We have a shot at next Christmas's robot slot with the big toy chain we supply. They want a remote-controlled toy robot with a panda's head, for indoor play from age six, 100,000 a year. They reopen the price every autumn, so aim for €11 ex works without the handset, and keep the tool bill in mind.

It should glide at 0.2 m/s or better on table tops and hard floors, turn on the spot, and look as if it walks, without toppling. Both arms move under power through at least 100°, in a second or less. It's a warrior, so give it a weapon and something to defend itself with, both of which come off, plus lights, sound and puffs of water mist that a child can hold a hand in. The fists take our accessories, which have 5 mm round handles and weigh up to 20 g. It answers to our 2.4 GHz handset, to a hand waved in front of it and to a loud voice. Power is 3.7 V, 4.5 W in normal play, for at least 21 minutes (0.35 h). It must recharge within two hours from a USB-C lead that gives 500 mA.

With its arms down and its weapon on, it has to fit a gift box 370 mm high, 300 wide and 130 deep inside, and weigh less than 1 kg. Children will pick it up by one foot and force its arms, and neither may break it. It has to pass EN 71-1 and IEC 62115. We have a moulding hall with a tool room, pad printing and assembly lines. Around us are the usual suppliers: die casters, sheet-metal, wire and spring shops, turned parts, rubber, textiles, motors, batteries, board assembly and packaging.

# The design

**1. What a child does to it**

Normal play loads it very little, so handling sets the sizes. I take the full 1 kg.
- Held out flat by one foot, about 0.9 kg hangs some 130 mm from the ankle: 0.9 × 9.81 × 130 = 1150 N mm.
- An arm held level carries itself (50 g at 60 mm), a weapon (20 g at 80 mm) and an accessory (20 g at 100 mm). That needs 0.065 N m. The masses are my budget.

**2. Walk without lifting a foot**

Real steps lose. The feet stand 96 mm apart and their inner edges lie 14 mm from the middle, so the body would have to shift at least that far sideways at every step. That takes driven hips and ankles, which €11 doesn't buy. One rigid base on wheels is cheapest, but doesn't look like walking.

I put driven wheels in each foot and leave the legs passive. Pulsing the feet in turn swings the legs; driving them in opposite directions turns the robot. A rocker on the pelvis sends one thigh back as the other comes forward. The hips swing ±10°, and the ends of a slot in the thigh stop them against a steel rod.

Each foot has its wheel axle 27 mm behind the ankle and two rollers 48 mm ahead, a base of 75 mm. A heel skid about 1 mm off the floor catches the robot after some 3.5° of rocking back. That clearance suits hard floors, not carpet.

**3. Keep the soles level**

A long link from pelvis to foot runs 16 mm behind hip and ankle, so leg and link form a near parallelogram. A short link from pelvis to shin bends the knee as the thigh swings.

The lift case puts 1150 / 16 = 72 N on the long link. A flat acetal bar of 6.4 × 2.8 mm over 118 mm buckles at about 22 N. A channel 5.8 mm deep has a second moment of 71 mm⁴: π² × 2600 × 71 / 118² = 131 N. Its flat ends take a little off that.

**4. Foot drive**

One 130-size brushed motor drives both wheels of a foot through three spur stages of 10 to 36 teeth, 46.7 to 1. At 180 rpm the 26 mm wheels run at π × 26 × 3 = 245 mm/s. The rated 0.03 N m at that speed is 0.57 W, so the 1.2 W motor needs only 47% efficiency from the train. The gears are acetal, and the two between motor and axle turn on 2 mm steel pins. The axle runs in greased moulded holes, because ball bearings would cost money that this load doesn't need.

**5. Arms that hold, and give way**

The same motor serves the shoulders, so the robot uses four of one kind. A plain spur train would sink under the arm's weight or draw current to hold it. I use a worm, a worm wheel and two spur stages, 292 to 1. The worm's lead angle is 5.7°, so it locks if friction is above about 0.1. Greased plastics should just do that, which is to be tested. The worm is acetal and its wheel nylon.

The drive is rated at 0.15 N m against the 0.065 needed. At 120°/s that is 0.31 W, or 26% of the motor's power.

A locked worm would break when the arm is forced, so face teeth under a 25 N spring slip at about 0.2 N m. The last gear then sees 0.2 / 0.00945 = 21 N at its teeth, hence module 0.7 and 5.8 mm width there. The arm hangs on a 16 mm flanged journal trapped between the torso halves, so the gearbox carries torque only. Elbows and neck are set by hand against friction rings.

**6. Skins that are the frame**

An inner frame with covers would add parts and moulds. Moulded half shells carry the load instead, mostly 1.7 mm thick, with ribs, pivots and screw bosses inside. They are ABS, because it takes solvent cement; polypropylene doesn't.

Legs split left and right, with screws on the inner side. Head and torso split front and back, with screws from behind. To save tools, one mould makes all four upper arm halves, and the gear cases, forearm guards and links each serve both sides.

**7. Water next to electronics**

Boiling water with 1.5 W gives 1.5 / 2260 g/s, about 0.04 g a minute, and it is hot. A 1.5 W ultrasonic mesh disc gives cool mist. It sits with its wick and a polypropylene tank of about 6 ml in a shoulder cannon, outside the torso.

The cannon's lower seam has three drain slots. A polycarbonate bracket carries the cannon and its leads, and a soft seal closes the lead channel.

**8. Weapon, shield and fists**

A gun and a shield push onto the forearms with two tapered 5 mm pegs each. Each fist has a 5.5 mm hole for the accessory handles.

**9. Current and leads**

4.5 W at 3.7 V is 1.2 A, and a 0.6 Ah pouch cell gives that for 0.49 h. With everything on, I expect 2.6 A, so the cell is a high-rate type. The charger is set to 0.48 A.

Leads pass through the hollow neck, the arm journals and the legs, with slack at the joints. Three black tubes in the chest keep light from passing between two infrared emitters and their receiver. The microphone sits behind the forehead.

**Making**
- Shells, gun, shield, cannon and gear cases: moulded ABS. Outsides have about 1.5° of draft, ribs and bosses mostly 0.7°. Red lenses and guards use a tinted clear grade.
- Gears, wheels, rollers, links and rocker: moulded acetal; the worm wheel is PA6.
- Tyres, screw caps and bracket seal: moulded TPE. The filler plug is pressed silicone, and the neck ring is die-cut foam.
- Wheel axles, hip pins and link rod: headed or cut from steel wire. Hip pins and rod are hardened. The clutch and wick springs are coiled.
- Bought: motors, cell, speaker, microphone, lamps, mist disc, wick, position sensors, O-rings, clips, plain pins and 64 tapping screws.
- Two FR4 boards: main and charging.

**Assembly and service**
1. Build the foot drives, close the legs round them, and pin and clip the legs to the pelvis block.
2. Close the arms and couple their drives. Build head and cannon.
3. Lay cannon, head, arms and legs in the torso's back, then close it with the front.
4. Plug the supply and belly lamp leads in behind the main board, screw it on the outside of the torso front, plug in the other leads and fit the chest armour.
5. Fit cell, back armour, shield and gun.

Two screws under soft caps open the chest to reach the board; two in the back reach the cell. A child needs a tool for either.

**Check against the brief**
The model that follows doesn't have the changes I ask for from here on. The fist bushes and motor fuses must be in it before release, and the arm's swing and the feet's speeds in the controller's program.
- €11 and the tool bill: not costed. Four like motors, passive legs and shared moulds serve both, but 82 different moulded pieces remain. Before tools are ordered, parts, assembly and moulds for 100,000 a year must be priced, and the moulds dated against next Christmas.
- 0.2 m/s: met by calculation, 0.245 m/s with both feet at full speed. In its walk the body moves at the feet's mean speed, so the slower foot must average at least 155 mm/s: (245 + 155) / 2 = 200. That leaves nothing for a run-down cell, so the controller must speed up the slower foot as full speed falls, and the walk is to be timed with such a cell.
- Turning, walking look, no toppling: to be tested.
- Arms, 100° in a second: the left is met by calculation, 120° in one second. The right forearm meets the cannon at about 78° forward when its elbow is bent to 60°, which leaves 98°: missed. Nothing senses the elbow, so the controller must always stop short of that. This arm must swing back 25° instead of 20°, which its stop at 28° allows: halted at 76° forward, it covers 25 + 76 = 101°. With 1° to spare, its swing and its clearance to the cannon are to be measured, the position sensor's error included.
- Weapon and shield come off: they push on without a catch, but their pegs are some 0.06 mm larger than the sockets. Whether a six-year-old can pull them off isn't shown: the pull is to be measured, and the pegs thinned if it is too high. Lights, sound and mist: to be tested.
- 5 mm handles, 20 g: they enter with 0.5 mm of play and the drive carries them. Only the fist's front wall guides them, so grip is to be tested. Nothing presses on a handle in so loose a hole: each fist needs a soft TPE bush that does, which adds a small moulding and widens the hole.
- Handset, hand and voice: provided for, to be tested.
- 4.5 W and 21 minutes: 29 minutes by sum, to be measured.
- Charging: about 90 minutes by estimate, to be measured.
- Box: met with the feet side by side, 330 high, about 272 wide and 115 deep, against 370, 300 and 130. At full stride the feet take up about 139 mm, so they must be set level for packing.
- 1 kg: budget 750 g; my sum of the pieces is nearer 860 g. Met on either figure, to be weighed.
- Lift by one foot: the link has a factor of about 1.7 by sum, flat ends included. Pins and shells are to be tested.
- Forced arms: the clutch slips at 0.2 N m, to be tested. It spares only the gears: at 28° back and 108° forward a lug on the journal meets a stop in the torso, and both must be worked out for a child's full push.
- EN 71-1 and IEC 62115: to be tested.

Weak spots: the main board has no guard against a reversed supply lead, so each lead is tested before fitting. Stall cut-off depends on the controller's program. If that hangs, a blocked motor can overheat, so each motor needs its own resettable fuse on the main board, rated by a test with the motor locked. The knee posts have only about 0.06 mm of play in the shin and need fitting at the tool trial.

design.py (build123d, millimetres) builds the pieces and their assembly, and ends with product, the parts list, where each made piece names the folder of its shop programs. Its other words: bodies: what moves as one, the first standing still; joins: how the copies of a body hold; joints: a tree, each at 0 in the pose drawn; stops: copies that meet at the end of a range; loops: pins that close a linkage; couples: gears, screws, belts and cables; rolls: how it runs on the floor; cables: drawn only; order: each copy with the way it comes from, and how far; show: about six seconds of the product at work; along: threaded on before the wire is fixed; yearly: how many are made in a year; spec: the ratings, loads, sizes and flows of such a product; drives: what moves each axis; tools: tool points with their payload. Part 1 of 4:

FILE: design.py
"""Remote-controlled toy robot. It faces -y; its own left is +x."""

import math
from functools import cache

from build123d import *


# ---------------------------------------------------------------- mouldings and screws
WALL, LIGHT_WALL = 1.7, 1.45  # the lighter one for the pack, the shield, the shins and the insteps
DRAFT = math.tan(math.radians(1.5))
CORE_DRAFT = math.tan(math.radians(0.7))
PIN_DRAFT = math.tan(math.radians(0.6))
SHUT_DRAFT = math.tan(math.radians(3))  # on the edges of deep notches, where the mould's halves shut on each other
SEAM = 0.5  # depth of panel lines
FAR = 400
SCREW, BOARD_SCREW, BOARD_PILOT_D = (2.6, 8, 4.9), (2, 6, 3.8), 1.6  # thread, length and head
PILOT_D, CLEAR_D, BOSS_D, WELL_D, WELL_WALL, WELL_FLOOR, SPIGOT = 2.05, 3.0, 5.2, 5.6, 1.2, 1.6, 1.0
PILOT_DEPTH, PEG_D, PEG_L, PEG_GRIP, PEG_PLAY = 18.5, 2.6, 3.5, 2.9, 0.1  # pegs only locate: screws or cement hold
PIVOT_PLAY = 0.15  # across a moulded bore that turns on a pin
ADD, CUT = Mode.ADD, Mode.SUBTRACT


class Side:
    """One side of a parting plane: a and s lie in the plane, h is the height along the pull."""

    def __init__(self, origin, a, s, h):
        self.origin, self.a, self.s, self.h = (Vector(v) for v in (origin, a, s, h))

    def __call__(self, a, s, h=0):
        return self.origin + self.a * a + self.s * s + self.h * h

    def turned(self):
        """The same side with a and s changed over, for bodies that run across it."""
        return Side(self.origin, self.s, self.a, self.h)


def facing_x(x, way):
    return Side((x, 0, 0), (0, 1, 0), (0, 0, 1), (way, 0, 0))


def facing_y(y, way):
    return Side((0, y, 0), (1, 0, 0), (0, 0, 1), (0, way, 0))


def facing_z(z, way):
    return Side((0, 0, z), (1, 0, 0), (0, 1, 0), (0, 0, way))


FRONT, BACK, UP = facing_y(0, -1), facing_y(0, 1), facing_z(0, 1)


def toward(p, q, t):
    return tuple(a + (b - a) * t for a, b in zip(p, q))


def arch(a0, a1, h, shape):
    """Poles of a half section from a0 over the height h to a1.
    ("oval", fullness at a0, fullness at a1, place of the crest): 0.55 is an ellipse, 1 nearly square.
    ("box", corner widths at a0 and a1, corner heights, roundness, crown, bow): roundness 0 is a chamfer."""
    if shape[0] == "oval":
        _, k0, k1, crest = shape
        top = a0 + (a1 - a0) * crest
        return [(a0, 0), (a0, h * k0), (top + (a0 - top) * k0, h), (top, h), (top + (a1 - top) * k1, h), (a1, h * k1), (a1, 0)]
    _, c0, c1, h0, h1, k, crown, bow = shape
    fit = min(1, 0.9 * (a1 - a0) / (c0 + c1 + 2 * bow), 0.9 * h / (max(h0, h1) + crown))
    c0, c1, h0, h1, crown, bow = (v * fit for v in (c0, c1, h0, h1, crown, bow))
    eave, halves = h - crown, []
    for a, c, ch, way, other in ((a0, c0, h0, 1, a1 - bow - c1), (a1, c1, h1, -1, a0 + bow + c0)):
        knee = eave - ch
        p, q = (a + way * bow, knee), (a + way * (bow + c), eave)
        side, roof = (a, knee * 2 / 3), (q[0] + (other - q[0]) / 3, eave + crown * 4 / 3)
        rise, fall = min(3 * bow / knee, 0.4 * c / ch), min(4 * crown / abs(other - q[0]), 0.4 * ch / c)
        corner = (p[0] + way * rise * ch * 0.8, q[1] - fall * c * 0.8)
        pair = [toward(p, corner, k), toward(q, corner, k)] if k else [toward(p, q, 1 / 3), toward(p, q, 2 / 3)]
        halves.append([(a, 0), (a, knee / 3), side, p, *pair, q, roof])
    return halves[0] + halves[1][::-1]


def oval(k0, k1=None, crest=0.5):
    return ("oval", k0, k1 or k0, crest)


def box(corner0, corner1=None, k=0.0, crown=0.0, bow=0.0):
    corner1 = corner1 or corner0
    return ("box", corner0[0], corner1[0], corner0[1], corner1[1], k, crown, bow)


def lessened(shape, a0, a1, h):
    """The section's corners on a body that is smaller by a0 and a1 at its sides and by h in height."""
    if shape[0] == "oval":
        return shape
    share = 0.5 + 0.6 * shape[5]
    return ("box", *(max(c - by * share, c / 4) for c, by in zip(shape[1:5], (a0, a1, h, h))), *shape[5:])


def body(side, rows, wall=0.0, start=None, end=None, smooth=True):
    """A drafted half body on one side of its parting, lofted along s through rows (s, a0, a1, h, section).
    start, end: (depth, across, down, roundness) rounds or chamfers that end. wall: the same body that much further in;
    it then reaches 1 past the parting, so that a half shell is the one less the other."""
    sink, last = 1.0 * (wall > 0), len(rows) - 1
    lean = lambda k, i: max(abs((rows[j + 1][i] - rows[j][i]) / (rows[j + 1][0] - rows[j][0])) for j in (k - 1, k) if 0 <= j < last)
    thick = lambda k, i: wall * min(math.hypot(1, lean(k, i) * (0.85 if smooth else 1)), 1.7)
    rows = [(r[0] + wall * ((k == 0) - (k == last)), r[1] + thick(k, 1), r[2] - thick(k, 2), r[3] - thick(k, 3) + sink, lessened(r[4], wall, wall, wall)) for k,
            r in enumerate(rows)]
    poles = lambda s, *section: [Vector(a, s, h) for a, h in arch(*section)]
    between = lambda p, q, t: [u + (v - u) * t for u, v in zip(p, q)]
    nets, caps = [poles(*r) for r in rows], {}
    for k, j, how in ((0, 1, start), (last, last - 1, end)):
        if how:
            sides = how[1] if isinstance(how[1], tuple) else (how[1], how[1])
            depth, in0, in1, down = (max(v - wall * (0.5 + 0.6 * how[3]), v / 4) for v in (how[0], *sides, how[2]))
            s, a0, a1, h, shape = rows[k]
            tip, corner = poles(s, a0 + in0, a1 - in1, h - down, lessened(shape, in0, in1, down)), nets[k]
            nets[k] = between(corner, nets[j], depth / abs(nets[j][0].Y - s))
            pair = [between(tip, corner, how[3]), between(nets[k], corner, how[3])] if how[3] else [between(tip, nets[k], t) for t in (1 / 3, 2 / 3)]
            caps[k] = [tip, *pair]
    steps = [b[0].Y - a[0].Y for a, b in zip(nets, nets[1:])]
    rates = [[(v - u) / d for u, v in zip(a, b)] for a, b, d in zip(nets, nets[1:], steps)]
    mean = lambda p, q: Vector(*(2 * u * v / (u + v) if u * v > 1e-12 else 0 for u, v in zip(p, q)))
    slopes = [rates[0], *([mean(p, q) for p, q in zip(a, b)] for a, b in zip(rates, rates[1:])), rates[-1]]
    grid = caps.get(0, []) + [nets[0]]
    for k, d in enumerate(steps):
        out, back = (slopes[k], slopes[k + 1]) if smooth else (rates[k], rates[k])
        grid += [[p + m * (d / 3) for p, m in zip(nets[k], out)], [p - m * (d / 3) for p, m in zip(nets[k + 1], back)], nets[k + 1]]
    grid += caps.get(last, [])[::-1]
    middle, length, tall = (rows[0][0] + rows[-1][0]) / 2, rows[-1][0] - rows[0][0], max(r[3] for r in rows)
    draw = lambda v, centre, size, h, slope: v + (centre - v) * h * min(2 * slope / size, 0.4 / tall)
    grid = [[side(draw(p.X, (n[0].X + n[-1].X) / 2, n[-1].X - n[0].X, p.Z, 1.3 * DRAFT), draw(p.Y, middle, length, p.Z, DRAFT), p.Z - sink) for p in n]
            for n in grid]
    curves = lambda points: [Edge.make_bezier(*points[i:i + 4]) for i in range(0, len(points) - 1, 3)]
    faces = [Face.make_bezier_surface([n[j:j + 4] for n in grid[i:i + 4]]) for i in range(0, len(grid) - 1, 3) for j in range(0, len(grid[0]) - 1, 3)]
    chords = [Edge.make_line(n[0], n[-1]) for n in (grid[0], grid[-1])]
    faces += [Face(Wire([*curves(n), chord])) for n, chord in zip((grid[0], grid[-1]), chords)]
    faces.append(Face(Wire([*curves([n[0] for n in grid]), chords[1], *curves([n[-1] for n in grid]), chords[0]])))
    return Solid(Shell(faces))


def both(half):
    """A symmetric outline from its right half; corners on the centre line stand once."""
    return [*half, *((-p[0], *p[1:]) for p in half[::-1] if p[0])]


def rect(a0, a1, s0, s1, r=0):
    return [(a0, s0, r), (a1, s0, r), (a1, s1, r), (a0, s1, r)]


def polar(r, degrees, centre=(0, 0)):
    return (centre[0] + r * math.cos(math.radians(degrees)), centre[1] + r * math.sin(math.radians(degrees)))


def contour(side, outline, h, inset=0.0):
    """The closed wire through corners (a, s) or (a, s, radius) at the height h, drawn in by inset."""
    points = [complex(*p[:2]) for p in outline]
    sense = math.copysign(1, sum((p.conjugate() * q).imag for p, q in zip(points, points[1:] + points[:1])))
    at, corners = lambda p: side(p.real, p.imag, h), []
    for k, p in enumerate(points):
        u, v = ((b - a) / abs(b - a) for a, b in ((points[k - 1], p), (p, points[(k + 1) % len(points)])))
        turn = math.atan2((v / u).imag, (v / u).real)
        tip = p + (u + v) / abs(u + v) * 1j * sense * inset / math.cos(turn / 2)
        r = outline[k][2] if len(outline[k]) > 2 else 0
        r = r and max(r - inset * math.copysign(1, turn * sense), 0.2)
        back = r * abs(math.tan(turn / 2))
        corners.append((tip, u, v, back, math.tan(abs(turn) / 4)))
    room = [0.96 * abs(q[0] - p[0]) / (p[3] + q[3] + 1e-9) for p, q in zip(corners, corners[1:] + corners[:1])]
    backs = [c[3] * min(1, room[k], room[k - 1]) for k, c in enumerate(corners)]
    corners = [(tip - u * b, tip + (v - u) / abs(v - u) * b * sag if b else None, tip + v * b) for (tip, u, v, _, sag), b in zip(corners, backs)]
    edges = []
    for (p, mid, q), (following, _, _) in zip(corners, corners[1:] + corners[:1]):
        if mid is not None:
            edges.append(Edge.make_three_point_arc(at(p), at(mid), at(q)))
        edges.append(Edge.make_line(at(q), at(following)))
    return Wire(edges)


def pad(side, outline, *levels):
    """An outline lofted straight through levels (h, inset)."""
    return Solid.make_loft([contour(side, outline, h, inset) for h, inset in levels], ruled=True)


def prism(side, outline, h0, h1, taper=DRAFT, inset=0.0):
    """An outline, true to size at h0, extruded with draft to h1."""
    return pad(side, outline, (h0, inset), (h1, inset + abs(h1 - h0) * taper))


def stroke(path, width):
    """The outline of a line of that width along an open path."""
    points = [complex(*p[:2]) for p in path]
    ways = [(q - p) / abs(q - p) for p, q in zip(points, points[1:])]
    normals = [(u + v) * 1j * width / abs(u + v) ** 2 for u, v in zip(ways[:1] + ways, ways + ways[-1:])]
    return [(p.real, p.imag) for p in [p + n for p, n in zip(points, normals)] + [p - n for p, n in zip(points, normals)][::-1]]


def spun(origin, axis, profile, seam=None):
    """A profile of (radius, distance along the axis) revolved; an open one is closed on the axis."""
    plane = Plane(origin, z_dir=axis) if seam is None else Plane(origin, x_dir=seam, z_dir=axis)
    points = profile[:-1] if profile[0] == profile[-1] else [(0, profile[0][1])] * bool(profile[0][0]) + list(profile) + [(0,
            profile[-1][1])] * bool(profile[-1][0])
    return Solid.revolve(Face(Wire.make_polygon([plane.from_local_coords((r, 0, z)) for r, z in points])), 360, Axis(origin, axis))


def rod(side, at, *profile):
    """A round feature along the pull, from (radius, height) pairs."""
    return spun(side(*at[:2]), side.h, profile, side.a * 0.8 + side.s * 0.6)


def cone(side, at, d, h0, h1, taper=CORE_DRAFT):
    """A drafted pin or hole: d across at h0, narrowing toward h1 (widening if the taper is negative)."""
    return rod(side, at, (d / 2, h0), (d / 2 - abs(h1 - h0) * taper, h1))


def below(side, level=0.0):
    return prism(side, rect(-FAR, FAR, -FAR, FAR), level, -FAR, 0)


def within(side, bodies, level=0.0):
    """All that lies under the parting or inside these bodies."""
    return below(side, level).fuse(*bodies)


def tube(side, at, outer, bore, h0, h1, taper=CORE_DRAFT):
    """A hollow post whose free end is at h0: it thickens toward its root at h1."""
    grow = abs(h1 - h0) * taper
    return rod(side, at, (bore / 2, h0), (outer / 2, h0), (outer / 2 + grow, h1), (bore / 2 - grow, h1), (bore / 2, h0))


def rib(side, outline, h0=0.0, h1=45):
    """A rib whose free edge is at h0."""
    return prism(side, outline, h0, h1, -CORE_DRAFT)


def relief(side, outline, skin, h0=0.2, h1=60):
    """What an outline covers of a body: a panel that follows the surface."""
    return prism(side, outline, h0, h1, CORE_DRAFT) & skin


def scored(side, outlines, floor, h0=0.2, h1=60):
    """What outlines cover above a body: panel lines and recesses that follow the surface."""
    return [solid for o in outlines for solid in (prism(side, o, h0, h1, -CORE_DRAFT) - floor).solids()]


def shell(form, side, wall=WALL):
    """The first two features of a half shell: its skin, less its room."""
    add(form(side, 0))
    add(form(side, wall), mode=CUT)


# A screw joint is (a, s, h): its place, and how high the boss's tip stands in the half that has the wells.
def wells(side, joints, top=45):
    return [cone(side, j, WELL_D + 2 * WELL_WALL, j[2] - SPIGOT, top, -CORE_DRAFT) for j in joints]


def well_bores(side, joints, top=60):
    return [rod(side, j, (BOSS_D / 2 + 0.3, j[2] - SPIGOT - 0.1), (BOSS_D / 2 + 0.12, j[2]), (CLEAR_D / 2, j[2]), (CLEAR_D / 2, j[2] + WELL_FLOOR),
                (WELL_D / 2, j[2] + WELL_FLOOR), (WELL_D / 2 + (top - j[2]) * CORE_DRAFT, top)) for j in joints]


def bosses(side, joints, top=45, shoulder=None):
    """Screw bosses; with a shoulder at that height they are pivots, or clamp a lug."""
    out = []
    for j in joints:
        tip, r, bore, floor = -j[2], BOSS_D / 2, PILOT_D / 2, min(PILOT_DEPTH - j[2], top - 1)
        step = [] if shoulder is None else [(r + (shoulder - tip) * PIN_DRAFT, shoulder), (r + 1.2, shoulder)]
        root = (r + 1.2 * bool(step) + (top - tip) * CORE_DRAFT, top)
        out.append(rod(side, j, (bore + 0.3, tip), (r, tip), *step, root, (0, top), (0, floor), (bore - (floor - tip) * PIN_DRAFT, floor), (bore, tip + 0.4),
                       (bore + 0.3, tip)))
    return out


def screws(side, joints):
    """Where the screws of these joints sit."""
    return [Location(Plane(side(j[0], j[1], j[2] + WELL_FLOOR), z_dir=side.h)) for j in joints]


def pegs(side, places, top=45, foot=0.0, past=PEG_L, d=PEG_D):
    """Posts that end in a peg, which enters a socket of the other half."""
    r = (d - PEG_PLAY) / 2
    root = r + (past + foot - PEG_GRIP) * CORE_DRAFT
    return [rod(side, p, (r - 0.3, -past), (r, 0.4 - past), (r, PEG_GRIP - past), (root, foot), (r + 0.45, foot), (r + 0.45 + top * PIN_DRAFT, top))
            for p in places]


def sockets(side, places, top=45, foot=0.0, d=PEG_D):
    r = d / 2
    return [rod(side, p, (r + 0.3, foot), (r + 1.3, foot), (r + 1.3 + top * CORE_DRAFT, top), (r - top * PIN_DRAFT, top), (r, foot + PEG_GRIP), (r, foot + 0.3),
                (r + 0.3, foot)) for p in places]


def stud(side, at, d, tip, grip, root):
    """A drafted peg with a lead-in, that fits a hole of d at the height grip."""
    r = lambda h: (d - PEG_PLAY) / 2 + (h - grip) * PIN_DRAFT
    return rod(side, at, (r(tip) - 0.4, tip), (r(tip + 0.4), tip + 0.4), (r(root), root))


def clipped(features, room):
    """Bosses and ribs, ended inside the wall."""
    return [solid for f in features for solid in (f & room).solids()]


def mirrored(piece):
    return piece.mirror(Plane.YZ)


# ---------------------------------------------------------------- head
NECK_Z, NECK_D, NECK_FOOT, NECK_FLANGE_D, NECK_FLANGE = 272, 30, 261, 35, 2.0
NECK_RANGE, NECK_LUG_R, NECK_LUG_W = 30, 21, 4
HEAD_ROWS = [(NECK_Z, -19, 19, 20, oval(0.58)), (280, -26, 26, 26, oval(0.6)), (290, -31, 31, 29, oval(0.62)), (298, -32, 32, 30, oval(0.62)),
             (329, -28, 28, 32, oval(0.6))]
CROWN = (27, 25, 27, 0.54)
MUZZLE_ROWS = [(272.6, -16, 16, 33, oval(0.6)), (283, -18, 18, 36.5, oval(0.5)), (291, -17, 17, 36.5, oval(0.46)), (306, -11, 11, 27, oval(0.5))]
FACE_SEAM, FACE_STEP, CHEEK_TAB = 15, 0.4, (301, 303.4)  # the face's seam, with a tab on each cheek, is a step where a groove would lock in the mould
CROWN_TAB = (3, 5.5)
EYE = [(9, 305.5, 4.5), (19, 306, 4.5), (20, 298, 12), (24, 290, 5), (20.5, 285, 3.5), (12, 288, 8), (8, 296, 14)]
EYE_LAMP, EYE_BACK, EYE_PLATE = (14, 299.5), 12, 1.6
EYE_PEGS = [(0, 299.5), (0, 307)]
NOSE = both([(1.2, 286, 0.6), (2.2, 288.6, 2), (7.6, 291.5, 1.8), (4.5, 295.2, 3)])
NOSE_SEAT, NOSE_TIP, NOSE_PEG = 33.5, 39, (0, 291.8)
MIC, MIC_SEAT = (0, 318), 17
EAR_AT, EAR_TILT, EAR_W, EAR_H, EAR_T, EAR_TAB = (23, 316), 51, 21, 13.5, 8, 10
HEAD_SCREWS = [(17, 280, -1), (-17, 280, -1), (11.5, 316.5, -1), (-11.5, 316.5, -1)]
SPEAKER_AT, SPEAKER_D, SPEAKER_T, SPEAKER_SEAT = (0, 299), 23, 4.5, 19.5
GRILLE = [SPEAKER_AT, *(polar(r, k * 360 / n, SPEAKER_AT) for r, n in ((4.2, 6), (8.2, 10)) for k in range(n))]


def head_form(side, wall):
    rows = HEAD_ROWS if side is FRONT else [(*r[:3], min(r[3], 27.5), oval(0.57)) for r in HEAD_ROWS]
    muzzle = [body(side, MUZZLE_ROWS, wall, start=(8, 8, 11, 0.55))] if side is FRONT else []
    return [body(side, rows, wall, end=CROWN), *muzzle]


def neck(wall):
    r, flange = NECK_D / 2, NECK_FLANGE_D / 2
    if wall:
        return spun((0, 0, 0), (0, 0, 1), [(r - wall, NECK_FOOT - 1), (r - wall, NECK_Z + 5)])
    return spun((0, 0, 0), (0, 0, 1), [(r - WALL - 1, NECK_FOOT - 0.3), (flange, NECK_FOOT + 0.1), (flange, NECK_FOOT + NECK_FLANGE - 0.2),
                                       (r, NECK_FOOT + NECK_FLANGE), (r, NECK_Z + 1.2)])


def ear_side(way, pull):
    """The ear's own frame: s points out of the head."""
    c, s = polar(1, EAR_TILT)
    return Side((way * EAR_AT[0], 0, EAR_AT[1]), (way * c, 0, -s), (way * s, 0, c), (0, pull, 0))


def ear_slots(side):
    return [prism(ear_side(way, side.h.Y), rect(-EAR_TAB / 2 - 0.15, EAR_TAB / 2 + 0.15, -3, 6), -1, 1.1) for way in (1, -1)]


def eye_windows():
    return [prism(FRONT, [(way * a, s, r) for a, s, r in EYE], EYE_BACK - 2, 33, CORE_DRAFT, -0.2) for way in (1, -1)]


def head_half(side):
    add([*head_form(side, 0), neck(0) - below(side)])
    add([*head_form(side, WALL), neck(WALL)], mode=CUT)
    add(ear_slots(side), mode=CUT)


def make_head_front():
    mouth = [stroke([(0, 286), (0, 282.2)], 0.5), *(stroke([(way * 0.8, 281.6), (way * 3, 279.8), (way * 7, 279), (way * 10.5, 279.4)], 0.5)
                                                    for way in (1, -1))]
    lines = [*(stroke([(way * 18, 305), (way * 22.6, 311.2)], 0.5) for way in (1, -1)), stroke([(-3.2, 324), (-2.6, 315), (2.6, 315), (3.2, 324)], 0.5),
             both([(0, 320.8), (1.5, 322.8)])]
    plate = prism(FRONT, rect(-40, 40, NECK_Z - 2, 340), FACE_SEAM, 60, 0) + prism(FRONT, rect(-39, 39, *CHEEK_TAB), FACE_SEAM - 4.5, FACE_SEAM + 1, -0.12)
    plate += [prism(FRONT, rect(way * CROWN_TAB[0], way * CROWN_TAB[1], 318, 338), FACE_SEAM - 9, FACE_SEAM + 1, -0.06) for way in (1, -1)]
    bridge = [(-5, 297), (-1.5, 304), (1.5, 304), (5, 297), (2.6, 297), (0.7, 301.3), (-0.7, 301.3), (-2.6, 297)]
    (skull, muzzle), peg = head_form(FRONT, 0), (PEG_D - PEG_PLAY) / 2
    with BuildPart() as face:
        add(skull)
        add(plate - head_form(FRONT, FACE_STEP)[0], mode=CUT)
        add(scored(FRONT, lines, head_form(FRONT, 2 * FACE_STEP)[0], FACE_SEAM + 1), mode=CUT)
        add([muzzle, neck(0) - below(FRONT)])
        add(relief(FRONT, bridge, head_form(FRONT, -FACE_STEP)[1], 27))
        add(scored(FRONT, mouth, head_form(FRONT, SEAM)[1], 26), mode=CUT)
        add([*head_form(FRONT, WALL + 0.2), neck(WALL)], mode=CUT)
        pins = [rod(FRONT, p, (1, EYE_BACK - 1), (peg, EYE_BACK - 0.6), (peg, EYE_BACK + EYE_PLATE), (1.8, EYE_BACK + EYE_PLATE), (2.1, 40)) for p in EYE_PEGS]
        inside = [*bosses(FRONT, HEAD_SCREWS), cone(FRONT, MIC, 8.4, MIC_SEAT - 3, 40, -CORE_DRAFT),
                  rib(FRONT, rect(-8, 8, 286.5, 296, 3), NOSE_SEAT - 2), *pins]
        add(clipped(inside, within(FRONT, head_form(FRONT, 1.4))))
        add([*eye_windows(), *ear_slots(FRONT)], mode=CUT)
        add([prism(FRONT, NOSE, NOSE_SEAT, 45, -DRAFT, -0.1), cone(FRONT, NOSE_PEG, PEG_D, 28, NOSE_SEAT + 1, 0)], mode=CUT)
        add(rod(FRONT, MIC, (3.1, MIC_SEAT - 4), (3.03, MIC_SEAT), (1.3, MIC_SEAT), (1.3, MIC_SEAT + 1), (1.55, 35)), mode=CUT)
    return face.part


def make_head_back():
    r = SPEAKER_D / 2
    seat = rod(BACK, SPEAKER_AT, (r + 0.1, SPEAKER_SEAT - 2.5), (r + 1.4, SPEAKER_SEAT - 2.5), (r + 1.7, 35), (r - 1.2, 35), (r - 0.9, SPEAKER_SEAT),
               (r + 0.05, SPEAKER_SEAT), (r + 0.1, SPEAKER_SEAT - 2.5))
    with BuildPart() as back:
        head_half(BACK)
        add(prism(BACK, rect(-NECK_LUG_W / 2, NECK_LUG_W / 2, NECK_FOOT + 0.2, NECK_FOOT + NECK_FLANGE - 0.3), NECK_D / 2 + 1, NECK_LUG_R))
        add(clipped([*wells(BACK, HEAD_SCREWS), seat], within(BACK, head_form(BACK, WALL / 2))))
        add([*well_bores(BACK, HEAD_SCREWS), *(cone(BACK, p, 1.8, SPEAKER_SEAT, 35, 0) for p in GRILLE)], mode=CUT)
    return back.part


def make_ear():
    """Cupped toward the front; the tab is trapped in the head's seam."""
    front, back = ear_side(1, -1), ear_side(1, 1)
    outline = [(-EAR_W / 2 - 0.5, -3), (EAR_W / 2 + 0.5, -3), (EAR_W / 2 - 0.5, EAR_H, 5), (-EAR_W / 2 + 0.5, EAR_H, 5)]
    skull = both([(0, 2.4), (3.5, 2.2), (7, 1.7), (12.5, 0.1), (EAR_W, -12)])
    tab = both([(EAR_TAB / 2 + 1.5, -3.4), (EAR_TAB / 2 + 1.5, -1.6), (EAR_TAB / 2, -1.2), (EAR_TAB / 2, 4)])
    with BuildPart() as ear:
        add(pad(front, outline, (-EAR_T / 2, 1.4), (-EAR_T / 2 + 1.4, 0.1), (0, 0), (EAR_T / 2 - 0.7, 0.1), (EAR_T / 2, 0.8)))
        add(pad(front, skull, (-EAR_T, -0.2), (0, 0), (EAR_T, -0.2)), mode=CUT)
        add(prism(front, rect(-EAR_W / 2 + 3, EAR_W / 2 - 3, 4.6, EAR_H - 2.6, 2.5), 0, EAR_T, -0.2), mode=CUT)
        add(prism(back, tab, -1, 1, 0))
    return ear.part


def make_eye_patches():
    """Both patches on one plate; a blue lamp looks out of each."""
    plate = both([(9, 295.5, 1), (8, 286, 3), (20.8, 284, 2), (24, 290, 5), (21.5, 307.5, 5), (4, 309.8, 2)])
    lamps = [(way * EYE_LAMP[0], EYE_LAMP[1]) for way in (1, -1)]
    outlines = [[(way * a, s, r) for a, s, r in EYE] for way in (1, -1)]
    with BuildPart() as eyes:
        add([prism(FRONT, o, EYE_BACK + 1, 36, CORE_DRAFT) & head_form(FRONT, 0.1)[0] for o in outlines])
        add(prism(FRONT, plate, EYE_BACK, EYE_BACK + EYE_PLATE, 0))
        add([prism(FRONT, o, EYE_BACK - 1, 36, CORE_DRAFT, 1.5) & head_form(FRONT, 1.7)[0] for o in outlines], mode=CUT)
        add(clipped([cone(FRONT, p, 10.2, 20, 36, -CORE_DRAFT) for p in lamps], head_form(FRONT, 0.9)[0]))
        add([*(cone(FRONT, p, 5.25, 19, 36, PIN_DRAFT) for p in lamps), *(cone(FRONT, p, PEG_D, 10, 15, 0) for p in EYE_PEGS)], mode=CUT)
    return eyes.part


def make_nose():
    with BuildPart() as nose:
        add(pad(FRONT, NOSE, (NOSE_SEAT, 0), (NOSE_TIP - 1.8, 0.1), (NOSE_TIP - 1, 0.4)))
        add(pad(FRONT, both([(1.5, 288.6, 1.5), (7, 291.5, 1.6), (4.2, 294.7, 2.6)]), (NOSE_TIP - 1.5, 0), (NOSE_TIP - 0.5, 0.6), (NOSE_TIP, 1.5)))
        add([prism(FRONT, rect(way * 2.2, way * 4.6, 290.4, 293.2, 0.8), NOSE_SEAT - 1, NOSE_TIP - 2.4) for way in (1, -1)], mode=CUT)
        add(rod(FRONT, NOSE_PEG, (1, NOSE_SEAT - 3), ((PEG_D - PEG_PLAY) / 2, NOSE_SEAT - 2.6), ((PEG_D - PEG_PLAY) / 2, NOSE_SEAT + 1)))
    return nose.part


# ---------------------------------------------------------------- axes
SHOULDER_X, SHOULDER_Z, SHOULDER_TILT = 53, 250, 12
HIP_Z, KNEE_Z, ANKLE_Z, LEG_X, THIGH_X = 160, 106, 42, 48, 40
HIP_RANGE = 10
LINK_Y, KNEE_LINK_Y = 16, 23  # the links' pins in pelvis and foot, and in the shin
ROCKER_Y, ROCKER_X, ROCKER_T, ROCKER_BALL, ROCKER_PIVOT_D = -11, 22.5, 3.4, 4, 4.4
HIP_PIN_D, PIN_D, JOURNAL_D, JOURNAL_L, TOWER_D = 4, 3, 16, 8.7, 14.6
SHOULDER_RANGE, SHOULDER_OVERRUN = (-20, 100), 8  # the controller's range; an arm that is forced meets a stop this much further on
ARM_FLANGE, ARM_LUG_R, ARM_LUG_W = 3.2, 12.4, 8  # on the arm's journal
FIN_AT, FIN_T, FIN_HOLE = (-25, -20), 2.4, 8.5  # the shoulder gear case's ear, along and across the shoulder axis
LEG_WIRE = (6.5, 149.5)


def shoulder_point(u, w, way=1):
    """x and z of the place u along the shoulder axis and w above it."""
    c, s = polar(1, SHOULDER_TILT)
    return way * (SHOULDER_X + u * c - w * s), SHOULDER_Z + u * s + w * c


def shoulder_side(side, way):
    """The torso's parting with a across the shoulder axis and s along it."""
    c, s = polar(1, SHOULDER_TILT)
    return Side((way * SHOULDER_X, 0, SHOULDER_Z), (-way * s, 0, c), (way * c, 0, s), side.h)


# ---------------------------------------------------------------- torso
CORE_H, CORE_TOP, CROTCH_X, BLOCK_R, BLOCK_HALF = 27.5, 266, 17.9, 3.8, 4.7
BLOCK_END, BLOCK_FRONT, BLOCK_CHEEK, CLIP_X = CROTCH_X + 0.2, -5.6, 3, 2.2  # the pelvis block's cheeks; the hip clips bear on the inner pair
CORE_ROWS = [(209, -36, 36, CORE_H, box((18, 18), k=0.55)), (229, -47, 47, CORE_H, box((9, 9), k=0.55)), (CORE_TOP, -43.5, 43.5, CORE_H, box((9, 9), k=0.55))]
WAIST_ROWS = [(180, -35, 35, 29, oval(0.76)), (195, -35.5, 35.5, 30, oval(0.76)), (212, -38.5, 38.5, 31, oval(0.78))]
BELT_ROWS = [(170.5, -24, 24, 27, oval(0.76)), (177, -41, 41, 32, oval(0.74)), (193, -37.5, 37.5, 31.6, oval(0.76))]
CROTCH_ROWS = [(138.5, -CROTCH_X, CROTCH_X, 31, box((5, 6), k=0.4, crown=1)), (164, -CROTCH_X, CROTCH_X, 32.4, box((5, 6), k=0.4, crown=1)),
               (178, -26, 26, 31.3, box((9, 7), k=0.4, crown=1))]
CROTCH_END = (21, 2.5, 21, 0.55)
COLLAR_ROWS = [(253.3, -22, 22, 33.5, box((8, 4), k=0.4, crown=1)), (CORE_TOP - 0.6, -24, 24, 30.5, box((8, 5), k=0.4, crown=1))]
SOCKET_ROWS = [(-18, -20, 17, 25, box((9, 8), (9, 9))), (-0.5, -20, 17, 25, box((9, 8), (9, 9)))]
BELLY_U = [(18, 207.6), (12.5, 194), (9.5, 190.2), (5, 188.6), (-5, 188.6), (-9.5, 190.2), (-12.5, 194), (-18, 207.6)]
BELLY_OVAL, BELLY_PLATE, BELLY_PEGS = rect(-3.5, 3.5, 195, 208, 3.3), 24, [(7.5, 202), (-7.5, 202)]
TORSO_SCREWS = [(x, z, -8) for x, z in ((25, 259.5), (-25, 259.5), (27, 184), (-27, 184), (0, 147))]
FIN_SCREWS = [(*shoulder_point(*FIN_AT, way), -8) for way in (1, -1)]
CHEST_SCREWS, CHEST_SEAT = [(40.5, 262.5), (-40.5, 262.5)], 18.4  # under the chest's round caps
CHEST_PEGS, PACK_SCREWS = [(30.3, 220.5), (-30.3, 220.5)], [(32.4, 241), (-32.4, 241)]
BOARD_W, BOARD_H, BOARD_T, BOARD_Z, BOARD_HOLE = 56, 38, 1.6, 234, 2.4
BOARD_SCREWS = [(24, BOARD_Z - 15), (-24, BOARD_Z - 15)]
WIRE_SLOT = (33.8, 40, 229.5, 251.5)  # on each side of the board, for the leads with their plugs
CELL_W, CELL_H, CELL_T, CELL_Z, CELL_SWELL = 30, 42, 6, 232.5, 0.6  # with its protection board
BRACKET_X, BRACKET_W, BRACKET_Y = -34.8, 6.4, (0.2, 18)
BRACKET_RAIL, BRACKET_LIP = 3.2, 2.2  # thickness of the roof and the keel where the bracket holds on, and of its lips
NECK_RING, NECK_RING_FITTED = (33, 26, 3), 1.9  # the foam ring under the neck: outside, bore and free thickness


def wing_rows(way, wall):
    rows = [(256, 11, 28, 32.5, box((2, 1.5), (8, 6), k=0.4)), (268, 15.5, 29.5, 27, box((2, 1.5), (6, 6), k=0.4)), (275, 25.5, 29.7, 12, box((1, 1), k=0.4))]
    if wall:
        rows[2] = (273, 21.5, 29.7, 17.5, box((1.5, 1.5), (3, 3), k=0.4))
    return [(z, *sorted((way * a0, way * a1)), h, shape if way > 0 else box(shape[2:5:2], shape[1:4:2], shape[5])) for z, a0, a1, h, shape in rows]


def torso_form(side, wall):
    belt = [(z, a0, a1, h - 2 * (wall > 0), shape) for z, a0, a1, h, shape in BELT_ROWS]
    return [body(side, CORE_ROWS, wall, end=(9, 3, 7, 0.5), smooth=False), body(side, WAIST_ROWS, wall), body(side, belt, wall, end=(1.2, 1.2, 1.2, 0),
            smooth=False),
            body(side, CROTCH_ROWS, wall, start=CROTCH_END, smooth=False), *([body(side, COLLAR_ROWS, wall)] if side is FRONT else []),
            *(body(side, wing_rows(way, wall) if side is FRONT else [(*r[:3], r[3] - 8, r[4]) for r in wing_rows(way, wall)], wall, smooth=False)
              for way in (1, -1)),
            *(body(shoulder_side(side, way), SOCKET_ROWS, wall, end=(2, 2, 2, 0)) for way in (1, -1))]


def torso_passages(side):
    """The room runs on through the floors between chest, waist and crotch."""
    return [body(side, [(200, -33.2, 33.2, 25, oval(0.8)), (213, -34.4, 34.4, 25.2, oval(0.9))], 0.01),
            body(side, [(168, -15, 15, 26, box((4, 4), k=0.5)), (181, -22, 22, 26, box((12, 8), k=0.5))], 0.01)]


def torso_notches(side):
    """Openings in the seam: neck, arm journals, pelvis block, rocker, leg wires and cannon bracket."""
    bore = lambda way, d, u0, u1: spun(shoulder_side(side, way)(0, 0), shoulder_side(side, way).s, [(d / 2, u0), (d / 2, u1)], side.h * -1)
    reach = -ROCKER_Y + ROCKER_T / 2 + 0.8 if side is FRONT else LINK_Y + BLOCK_R + 0.1
    notches = [spun((0, 0, 0), (0, 0, 1), [(NECK_D / 2 + 0.2, NECK_FOOT + 1), (NECK_D / 2 + 0.2, 280)], side.h * -1),
               *(bore(way, JOURNAL_D + 0.3, -12, 2) for way in (1, -1)),
               *(prism(side, rect(way * 13, way * 21, HIP_Z - BLOCK_HALF - 0.05, HIP_Z + BLOCK_HALF + 0.05), -1, reach, SHUT_DRAFT) for way in (1, -1))]
    if side is BACK:
        notches += [prism(side, rect(way * 13, way * 21, LEG_WIRE[1] - 2.4, LEG_WIRE[1] + 2.4), -1, LEG_WIRE[0] + 2.5, SHUT_DRAFT) for way in (1, -1)]
        notches.append(prism(side, rect(BRACKET_X - BRACKET_W / 2 - 0.06, BRACKET_X + BRACKET_W / 2 + 0.06, CORE_TOP - BRACKET_RAIL - 0.8, CORE_TOP + 4), -1,
                             BRACKET_Y[1] + 0.1, CORE_DRAFT))
    return notches


def torso_windows(side):
    if side is BACK:
        return [prism(side, rect(-4, 4, 203.5, 209, 1.5), CORE_H - 4, CORE_H + 6)]
    board = both([(19, BOARD_Z - 17.7, 2), (19, BOARD_Z - 10.5, 1), (25.6, BOARD_Z - 10.5, 1.5), (25.6, BOARD_Z + 17.6, 1.5)])
    slots = [rect(way * WIRE_SLOT[0], way * WIRE_SLOT[1], *WIRE_SLOT[2:], 1.5) for way in (1, -1)]
    return [prism(side, board, CORE_H - 3.2, CORE_H + 1), *(prism(side, o, CORE_H - 5, CORE_H + 1) for o in slots),
            prism(side, stroke(BELLY_U, 4.4), BELLY_PLATE, 34), prism(side, BELLY_OVAL, BELLY_PLATE, 34, DRAFT, -0.2)]


def arm_stop(side, way):
    """What the lug on an arm's journal meets: under it in the front half, over the top in the back one."""
    swing, edge = (SHOULDER_RANGE[0] - SHOULDER_OVERRUN, -1) if side is FRONT else (SHOULDER_RANGE[1] + SHOULDER_OVERRUN, 1)
    ahead, up = polar(edge * ARM_LUG_W / 2, swing + 90, polar(ARM_LUG_R, swing))
    w0, w1, edge = (up - 3.2, up, 6) if side is FRONT else (up - 2.2, up + 1.6, -ahead)
    return rib(shoulder_side(side, way), rect(w0, w1, -JOURNAL_L - ARM_FLANGE, -JOURNAL_L + 1), edge)


def cradle(side, way):
    """Takes a shoulder gear case by its tower. The two halves' cradles clamp the case's ear between them, against the drive's torque."""
    at, (u, w) = shoulder_side(side, way), FIN_AT
    with BuildPart() as web:
        add(rib(at, rect(w - 6.4, 9 if side is FRONT else 12, u - 0.2, u + 1.2)))
        add(spun(at(0, 0), at.s, [(TOWER_D / 2 + 0.12, -30), (TOWER_D / 2 + 0.12, -20)], side.h * -1), mode=CUT)
        add([prism(at, rect(w - 10, w + 7.5, u - 3, u + 3), -1, FIN_T / 2 - 0.07), cone(at, (w, u), BOSS_D - 0.6, -1, 50, 0)], mode=CUT)
        if side is FRONT:
            add(cone(at, (w, u), FIN_HOLE + 0.3, -1, SPIGOT + 0.3 - FIN_SCREWS[0][2]), mode=CUT)
    return web.part.solids()


def torso_ribs(side):
    """The shelf under the neck, the inner journal bearings, the arm stops and the gear case cradles."""
    shelf_top = NECK_FOOT - 0.1 - NECK_RING_FITTED
    span = 19 if side is FRONT else 22.5
    shelf = rib(side, rect(-span, span, shelf_top - 1.5, shelf_top - 0.15)) - spun((0, 0, 0), (0, 0, 1), [(12, 250), (12, 265)], side.h * -1)
    out = [shelf, rib(side, rect(-19, 19, NECK_FOOT + NECK_FLANGE + 0.35, CORE_TOP - 1))]
    for way in (1, -1):
        at = shoulder_side(side, way)
        out += [rib(at, rect(-21, 18, -JOURNAL_L + 0.35, -JOURNAL_L + 1.8)), arm_stop(side, way), *cradle(side, way)]
    return out


@cache
def torso_room(side):
    return within(side, [*torso_form(side, WALL / 2), *torso_passages(side)])


def chest_seats():
    r = WELL_D / 2 + WELL_WALL + 0.15
    return [rod(FRONT, p, (PILOT_D / 2 - 0.08, CHEST_SEAT - 8), (PILOT_D / 2, CHEST_SEAT), (r, CHEST_SEAT), (r + 0.2, 32)) for p in CHEST_SCREWS]


def make_torso_front():
    waist, crotch = body(FRONT, WAIST_ROWS, 0), lambda wall: body(FRONT, CROTCH_ROWS, wall, start=CROTCH_END, smooth=False)
    skin = torso_form(FRONT, 0)
    dip = scored(FRONT, [both([(12, 185.5), (19.5, 193.5), (19.5, 196)])], body(FRONT, WAIST_ROWS, 0.5), 24)
    with BuildPart() as front:
        add(skin[2])
        add(dip, mode=CUT)
        add(scored(FRONT, [both([(7.5, 178.5, 2), (11.5, 187)])], body(FRONT, BELT_ROWS, 0.7, smooth=False), 24), mode=CUT)
        add([skin[0], waist, *skin[3:]])
        add([relief(FRONT, rect(-5.5, 5.5, 130, 161, 1.5), crotch(-1.2)), relief(FRONT, both([(7, 173), (11, 162), (7.3, 162), (6, 163.5)]), crotch(-0.6), 25)])
        add([*torso_form(FRONT, WALL), *torso_passages(FRONT)], mode=CUT)
        seat, r = -ROCKER_Y + ROCKER_T / 2 + 0.2, ROCKER_PIVOT_D / 2
        stand = [rod(FRONT, (0, HIP_Z), (r + 0.7, seat), (r + 1.5, seat), (r + 1.7, 35), (r - 0.14, 35), (r + 0.11, seat + 0.8), (r + 0.7, seat)),
                 *(rib(FRONT, rect(-0.6, 0.6, HIP_Z + z0, HIP_Z + z1), seat + 0.5) for z0, z1 in ((-11, -r - 0.8), (r + 0.8, 11.5)))]
        peg = (PEG_D - PEG_PLAY) / 2
        lens_pegs = [rod(FRONT, p, (peg - 0.3, BELLY_PLATE - 0.7), (peg, BELLY_PLATE - 0.2), (peg, 35)) for p in BELLY_PEGS]
        seats = [rod(FRONT, p, (BOSS_D / 2, CHEST_SEAT - 7), (BOSS_D / 2 + 0.1, CHEST_SEAT - WALL), (5.6, CHEST_SEAT - WALL), (5.8, 35)) for p in CHEST_SCREWS]
        inside = [*bosses(FRONT, TORSO_SCREWS + FIN_SCREWS), *torso_ribs(FRONT), *stand, *lens_pegs, *seats,
                  *(cone(FRONT, p, 4.6, CORE_H - 4.6, 35, -CORE_DRAFT) for p in BOARD_SCREWS)]
        add(clipped(inside, torso_room(FRONT)))
        add([*torso_notches(FRONT), *torso_windows(FRONT)], mode=CUT)
        add([*chest_seats(), *(cone(FRONT, p, PEG_D, 22, 30, 0) for p in CHEST_PEGS), *(cone(FRONT, p, BOARD_PILOT_D, 20, 30, 0) for p in BOARD_SCREWS)],
            mode=CUT)
    return front.part


def make_torso_back():
    stop_x = NECK_LUG_W / 2 * math.cos(math.radians(NECK_RANGE)) + NECK_LUG_R * math.sin(math.radians(NECK_RANGE))
    stops = [rib(BACK, rect(way * stop_x, way * (stop_x + 1.4), NECK_FOOT - 2, CORE_TOP - 1), 14.5) for way in (1, -1)]
    fence = [rect(way * (CELL_W / 2 + 0.2), way * (CELL_W / 2 + 1.6), CELL_Z - 8, CELL_Z + 14) for way in (1, -1)]
    webs = [rib(BACK, rect(x - 3.2, x + 3.2, z + 2, CORE_TOP - 1.2), 0.3) for x, z, _ in TORSO_SCREWS[:2]]
    under = CORE_TOP - BRACKET_RAIL
    rails = [rib(BACK, rect(BRACKET_X - 7.5, BRACKET_X + 7.3, under + 0.05, CORE_TOP - 0.9)),  # over the cannon bracket's foot, and under its heel
             rib(BACK, rect(BRACKET_X - 5, BRACKET_X + 6.6, under - BRACKET_LIP - 1.4, under - BRACKET_LIP + 0.1), BRACKET_Y[1] - 5.5)]
    with BuildPart() as back:
        add(torso_form(BACK, 0))
        add(relief(BACK, rect(-5.5, 5.5, 130, 141.5, 1.5), body(BACK, CROTCH_ROWS, -1.2, start=CROTCH_END, smooth=False)))
        add([*torso_form(BACK, WALL), *torso_passages(BACK)], mode=CUT)
        inside = [*wells(BACK, TORSO_SCREWS + FIN_SCREWS), *torso_ribs(BACK), *stops, *webs, *rails,
                  *(cone(BACK, p, BOSS_D, CORE_H - 7, 35, -CORE_DRAFT) for p in PACK_SCREWS)]
        add(clipped(inside, torso_room(BACK)))
        add([prism(BACK, o, CORE_H - 0.5, CORE_H + 2.8) for o in fence])
        add([*torso_notches(BACK), *torso_windows(BACK)], mode=CUT)
        add([*well_bores(BACK, TORSO_SCREWS + FIN_SCREWS), *(cone(BACK, p, PILOT_D, 19, 30, 0) for p in PACK_SCREWS)], mode=CUT)
    return back.part


# ---------------------------------------------------------------- armour
# Sections of the chest: height, half width, depth and corner.
CHEST_ROWS = [(207.5, 41.5, 34.5, 20), (217, 47.5, 38.5, 20.5), (229, 55, 41, 24), (241, 53.5, 42, 21), (254, 51, 40, 19), (275, 47, 33, 17)]
PLATE_H = 45.5
PLATE = both([(8, 217, 1), (26.5, 234.5, 1.5), (25.5, 240, 1.5), (13.5, 256, 1)])
PLATE_SEAM = both([(8.8, 215.4, 1.5), (28.2, 234, 2), (27, 240.6, 2), (14.6, 257, 1), (12, 261)])
PORT_Z, PORT_PITCH, PORTS = 246.5, 11.5, (8.4, 10.4, 8.4)
PORT_STRIP = both([(13.5, PORT_Z - 5.6, 1), (16.2, PORT_Z - 3, 2), (15, PORT_Z + 2.6, 2), (11, PORT_Z + 4.4, 2)])
PORT_BORES, PORT_GAP = (6, 7.8, 6), 0.3  # of the tubes round a 5 mm lamp and round the receiver, and their gap to the board
TRIANGLE = both([(0, 220.5, 2.6), (12.8, 239.5, 2.6)])
PACK_ROWS = [(181, -28, 28, 48, box((7, 7))), (257, -31, 31, 48, box((7, 7)))]  # the battery pack
CHARGER_W, CHARGER_H, CHARGER_Z, CHARGER_Y = 44, 26, 197.2, 36.5
CHARGER_SCREWS = [(17.5, CHARGER_Z + 4.5), (-17.5, CHARGER_Z + 4.5)]
USB_X, SWITCH_X, PACK_VENT_Z = 7, -8, 208  # the vent lets out the charger's heat
CHARGE_LAMP = (15, CHARGER_Z - 10.5)  # seen through a hole in the pack


def chest_body(side, wall):
    less = 0 if side is FRONT else 0.55
    rows = [(z, -w, w, h - less * (h - 31), box((c, 13), k=0.5, crown=5 - 6 * less, bow=1)) for z, w, h, c in CHEST_ROWS]
    return body(side, rows, wall, end=(13, 6, 15, 0.5))


def plate_body(wall):
    """The faceted shield in the middle of the chest."""
    crest = body(FRONT, [(213, -32, 32, 39.3, box((19, 3))), (233, -32, 32, PLATE_H, box((15, 3.5))), (252, -32, 32, PLATE_H, box((15, 5))),
                         (260, -32, 32, 37, box((15, 5)))], wall, smooth=False)
    return prism(FRONT, PLATE, 30, 50, DRAFT, wall - 0.3) & crest


def chest_form(side, wall):
    return [chest_body(side, wall), plate_body(wall) if side is FRONT else body(side, PACK_ROWS, wall, start=(3, 3, 3, 0), end=(9, 5, 12, 0))]


def arm_opening(side, way):
    """Clears the shoulder's socket by 0.35."""
    at, (_, low, high, h, _) = shoulder_side(side, way), SOCKET_ROWS[0]
    edge = lambda a, out, knee: [(a + out * ((knee + 1) * SHUT_DRAFT - 0.2), -1), (a - out * 0.2, knee), (a - out * 9.3, h + 0.35)]
    return prism(Side(at(0, 0), at.a, at.h, at.s), edge(low, -1, h - 7.8) + edge(high, 1, h - 8.8)[::-1], -12, 12, 0)


def chest_notches(side):
    collar = both([(13.5, 258.2, 1), (15, 262.5, 1), (28.5, 267.3, 2), (30.9, 272, 2), (30.9, 285)]) if side is FRONT else rect(-30.9, 30.9, 262, 285, 4)
    cuts = [body(side, [(175, *WAIST_ROWS[0][1:]), *WAIST_ROWS[1:]], -0.35), prism(side, collar, -1, 45 if side is FRONT else 36, SHUT_DRAFT, -1),
            *(arm_opening(side, way) for way in (1, -1))]
    if side is BACK:
        cuts += [body(side, BELT_ROWS, -0.4, smooth=False), prism(side, rect(-49, -28, 262, 285), -1, BRACKET_Y[1] + 0.4, SHUT_DRAFT, -0.5)]
    return cuts


def chest_windows():
    ports = [cone(FRONT, ((k - 1) * PORT_PITCH, PORT_Z), d + 0.3, 41, 48) for k, d in enumerate(PORTS)]
    return [*ports, prism(FRONT, PORT_STRIP, 40, PLATE_H - WALL, DRAFT, -0.25), prism(FRONT, TRIANGLE, 38, 48, DRAFT, -0.25)]


def armour_well(side, at, seat):
    return rod(side, at, (CLEAR_D / 2, seat - 1), (CLEAR_D / 2, seat + WELL_FLOOR), (WELL_D / 2, seat + WELL_FLOOR), (WELL_D / 2 + 30 * CORE_DRAFT, seat + 32))


def make_chest_armour():
    vents = [[(way * a, z) for a, z in ((43, 223.5), (36.5, 226.5), (17, 217.5), (15.5, 212), (20, 212.5))] for way in (1, -1)]
    hems = [stroke([(way * a, z) for a, z in ((49, 226.2), (43, 223.4), (20, 212.4), (11, 211.4))], 0.6) for way in (1, -1)]
    with BuildPart() as chest:
        add(chest_body(FRONT, 0))
        add(scored(FRONT, vents, chest_body(FRONT, 0.8), 18), mode=CUT)
        add(scored(FRONT, hems, chest_body(FRONT, 0.45), 14), mode=CUT)
        add(scored(FRONT, [PLATE_SEAM], chest_body(FRONT, 0.6), 28), mode=CUT)
        add(plate_body(0))
        add(scored(FRONT, [both([(7.5, 217.8), (6, 219.8)])], plate_body(0.6), 36), mode=CUT)
        add([*chest_form(FRONT, WALL), *chest_notches(FRONT), *chest_windows()], mode=CUT)
        posts = [*(cone(FRONT, p, WELL_D + 2 * WELL_WALL, CHEST_SEAT, 45, -CORE_DRAFT) for p in CHEST_SCREWS),
                 *pegs(FRONT, CHEST_PEGS, foot=CORE_H + 0.05, past=PEG_L - CORE_H)]
        add(clipped(posts, chest_body(FRONT, 1)))
        add([armour_well(FRONT, p, CHEST_SEAT) for p in CHEST_SCREWS], mode=CUT)
    return chest.part


CAP_FOOT, CAP_TOP, CAP_SLOPE, CAP_TURN = 22.4, 27.1, 40, 37  # the top leans with the chest, outward and up

def make_screw_cap():
    """Soft; it is pushed into a chest screw's well, and is prised out again."""
    r, c, s = WELL_D / 2 + 0.3, *polar(1, CAP_SLOPE)
    top = Side((0, 0, CAP_TOP - CAP_FOOT), (c, 0, -s), (0, 1, 0), (-s, 0, -c))
    with BuildPart() as cap:
        add(rod(UP, (0, 0), (r - 0.45, 0), (r, 0.8), (r - 0.12, 10)))
        add(below(top), mode=CUT)
        add(cone(UP, (-0.4, 0), 2.6, -1, 2.6), mode=CUT)
    return cap.part


def pack_openings():
    """For the overmould of a USB-C plug, 12.4 by 6.5, and for the power switch's slider."""
    under = facing_z(PACK_ROWS[0][0] + 3.2, -1)
    y = CHARGER_Y + BOARD_T
    return [prism(under, rect(USB_X - 6.4, USB_X + 6.4, y - 2.4, y + 4.9, 1.5), -0.6, 30, -0.06),
            prism(under, rect(SWITCH_X - 5, SWITCH_X + 5, y - 2.4, y + 4.9, 1.5), -0.6, 30, -0.06)]


def make_back_armour():
    board, face = CHARGER_Y + BOARD_T, PACK_ROWS[0][3]
    with BuildPart() as back:
        shell(chest_form, BACK, LIGHT_WALL)
        add([prism(BACK, rect(-16, 16, z, z + 1.6), face - SEAM, 50, -DRAFT) for z in range(PACK_VENT_Z + 6, 240, 6)], mode=CUT)
        add([prism(BACK, rect(-16, 16, PACK_VENT_Z, PACK_VENT_Z + 1.6), face - 3, 50, 0), cone(BACK, CHARGE_LAMP, 2.5, face - 3, 50, 0)], mode=CUT)
        holders = [rib(BACK, rect(x - 0.7, x + 0.7, CELL_Z - 16, CELL_Z + 12), CORE_H + CELL_T + CELL_SWELL, 50) for x in (-12, 12)]
        inside = [*(cone(BACK, p, 8, CORE_H, 45, -CORE_DRAFT) for p in PACK_SCREWS), *holders,
                  *(cone(BACK, p, 4.6, board, 50, -CORE_DRAFT) for p in CHARGER_SCREWS)]
        add(clipped(inside, within(BACK, chest_form(BACK, WALL / 2))))
        add([*chest_notches(BACK), *pack_openings()], mode=CUT)
        add([*(armour_well(BACK, p, CORE_H) for p in PACK_SCREWS), *(cone(BACK, p, BOARD_PILOT_D, board - 1, board + 5.5, PIN_DRAFT) for p in CHARGER_SCREWS)],
            mode=CUT)
    return back.part


def make_port_bezel():
    """Three hoods on one strip, for two infrared emitters and the receiver. Each runs back to the board as a tube, so that no light passes between them."""
    back, foot = PLATE_H - WALL, CORE_H + BOARD_T + PORT_GAP
    with BuildPart() as bezel:
        add(prism(FRONT, PORT_STRIP, back - 1.45, back - 0.05, 0))
        for k, (d, bore) in enumerate(zip(PORTS, PORT_BORES)):
            at, r = ((k - 1) * PORT_PITCH, PORT_Z), d / 2
            add(rod(FRONT, at, (r - 0.14, foot), (r, back - 0.8), (r - 0.06, PLATE_H + 1.4), (r - 0.6, PLATE_H + 2)))
            add(rod(FRONT, at, (bore / 2 + 0.4, foot - 0.3), (bore / 2, foot + 0.5), (bore / 2 - 0.15, PLATE_H - 2), (r - 1.7, PLATE_H - 1.5),
                    (r - 1.7, PLATE_H - 0.5), (r - 1.4, PLATE_H - 0.4), (r - 1.3, PLATE_H + 3)), mode=CUT)
    return bezel.part


def make_triangle_lens():
    with BuildPart() as lens:
        add(pad(FRONT, TRIANGLE, (37.6, 0), (PLATE_H - 0.2, 0.15), (PLATE_H + 0.5, 0.8)))
        add(prism(FRONT, both([(0, 219, 3.2), (14.2, 240, 3)]), 37.6, 38.8, 0))
        add(prism(FRONT, TRIANGLE, 37, PLATE_H - 2, DRAFT, 1.5), mode=CUT)
        add(pad(FRONT, TRIANGLE, (PLATE_H - 0.5, 3.6), (PLATE_H + 1, 2.4)), mode=CUT)
        add(pad(FRONT, TRIANGLE, (PLATE_H - 1, 4.2), (PLATE_H + 0.3, 6)))
    return lens.part


def make_belly_lens():
    with BuildPart() as lens:
        add(prism(FRONT, stroke(BELLY_U, 3.9), BELLY_PLATE + 1, 36, CORE_DRAFT, 0.1) & body(FRONT, WAIST_ROWS, -0.1))
        add(pad(FRONT, BELLY_OVAL, (BELLY_PLATE + 1, 0), (30.8, 0.1), (31.8, 1)))
        add(prism(FRONT, both([(6.5, 186.2, 2), (13.8, 189.6, 3), (20.6, 207, 1), (20.6, 208.7, 0.5)]), BELLY_PLATE, BELLY_PLATE + 1.4, 0))
        add([rod(FRONT, (0, 201.5), (1.6, BELLY_PLATE - 1), (1.52, 29.6)), *(cone(FRONT, p, PEG_D, 20, 26, 0) for p in BELLY_PEGS)], mode=CUT)
        add([prism(FRONT, rect(-1.8, 1.8, z - 1.1, z + 1.1, 0.9), BELLY_PLATE - 1, 29.6, CORE_DRAFT) for z in (197.8, 205.2)], mode=CUT)
    return lens.part


def pelvis_bores(way):
    """Through the two cheeks of one side: the hip pin slides in, the link rod is tight."""
    return [rod(facing_x(0, way), (y, 0), (d / 2, CLIP_X - 0.5), (d / 2, BLOCK_END - 0.5), (d / 2 + 0.4, BLOCK_END - 0.1), (d / 2 + 0.4, BLOCK_END + 1))
            for y, d in ((0, HIP_PIN_D + 0.05), (LINK_Y, HIP_PIN_D - 0.04))]


def make_pelvis_block():
    """An open frame for the hip pins and the link rod, with the rocker's pivot; its wedge-shaped ends lie in the crotch's side walls."""
    back, web, r, seat = LINK_Y + BLOCK_R, (5.7, 7.3), ROCKER_PIVOT_D / 2, -ROCKER_Y - ROCKER_T / 2 - 0.2
    top = [(y, BLOCK_HALF - abs(y) * SHUT_DRAFT) for y in (back + 1, 0, -seat - 1)]
    drafted = lambda outline, h, way=1: pad(UP, outline, (-h, way * h * PIN_DRAFT), (0, 0), (h, way * h * PIN_DRAFT))
    spans = [(-CLIP_X, CLIP_X), *((way * (CLIP_X + BLOCK_CHEEK), way * (BLOCK_END - BLOCK_CHEEK)) for way in (1, -1))]
    with BuildPart() as block:
        add([drafted(rect(-BLOCK_END, BLOCK_END, BLOCK_FRONT, back, 1), 6), drafted(rect(-1.5, 1.5, -seat, BLOCK_FRONT + 1), 6)])
        add(prism(facing_x(0, 1), [*((y, -z) for y, z in top[::-1]), *top], -20, 20, 0), mode=Mode.INTERSECT)
        add([drafted(rect(*span, *ys), 6, -1) for span in spans for ys in ((BLOCK_FRONT + WALL, web[0] + 0.2), (web[1] - 0.2, back - WALL))], mode=CUT)
        add(drafted(rect(-CROTCH_X + WALL + 0.8, CROTCH_X - WALL - 0.8, *web), 6.5))
        add(spun((0, 0, 0), (0, -1, 0), [(1.4, seat - 1), (1.4, seat - 0.05), (r, seat - 0.05), (r, seat + 7), (1, seat + 9.5)], (1, 0, 0)))
        add([*pelvis_bores(1), *pelvis_bores(-1)], mode=CUT)
    return block.part


def make_rocker():
    """Sends one thigh back as the other comes forward. If both are forced one way, its arms spring until the hips meet their stops."""
    r, half = ROCKER_PIVOT_D / 2, ROCKER_T / 2
    with BuildPart() as rocker:
        add(pad(BACK, both([(0, -3.5), (ROCKER_X - 4.5, -half - 0.1), (ROCKER_X - 4.5, half + 0.1), (0, 3.5)]), (-half, 0.05), (0, 0), (half, 0.05)))
        add(rod(BACK, (0, 0), (r + 2.25, -half), (r + 2.3, 0), (r + 2.25, half)))
        Cylinder(half - 0.06, 2 * ROCKER_X, rotation=(0, 90, 0))
        with Locations((ROCKER_X, 0, 0), (-ROCKER_X, 0, 0)):
            Sphere(ROCKER_BALL / 2, rotation=(90, 0, 0))
        Cylinder(r + PIVOT_PLAY / 2, 2 * ROCKER_T, rotation=(90, 0, 0), mode=CUT)
    return rocker.part


def make_neck_ring():
    """Presses the neck's flange against the torso's roof; its friction keeps the head as set."""
    outside, bore, thickness = NECK_RING
    with BuildPart() as ring:
        with BuildSketch():
            Circle(outside / 2)
            Circle(bore / 2, mode=CUT)
        extrude(amount=thickness)
    return ring.part


# ---------------------------------------------------------------- arms: x runs along the shoulder axis, z up the hanging arm
ARM_X, ELBOW_Z = 19, -42
ELBOW_RANGE = 60
ARM_OUT, ARM_IN = facing_x(ARM_X, 1), facing_x(ARM_X, -1)
BLOCK_FLOOR, TRIM_FLOOR = -13.5, -20

BLOCK_ROWS = [(u, BLOCK_FLOOR, top, h, box((1.2, 1.2), (corner, 7.5), k=0.32, crown=0.8)) for u, top, h, corner in ((0, 15, 18, 8), (26, 23.5, 18.5, 13),
        (30, 26.5, 18, 15), (39.5, 24, 15.5, 13))]
BLOCK_SLOPE = math.degrees(math.atan2(BLOCK_ROWS[1][2] - BLOCK_ROWS[0][2], BLOCK_ROWS[1][0]))
LENS_AT, LENS_L, LENS_W, LENS_H = (14.5, 19.7), 19, 17, 5.4
SHOULDER_SCREWS = [(ARM_X, -6, 1), (31.5, 10, 1), (5.3, -8.2, 1)]
HEX_AF, HEX_ROOT, HEX_KEY = 8, -19, 3.7  # drive from the gearbox: a tapered hexagon with one corner cut off, so that it fits one way
UPPER_TOP, ROOT_SHELF = 3.2, (0.6, 2.2)  # the upper arm's root stands in the block's floor and in a shelf
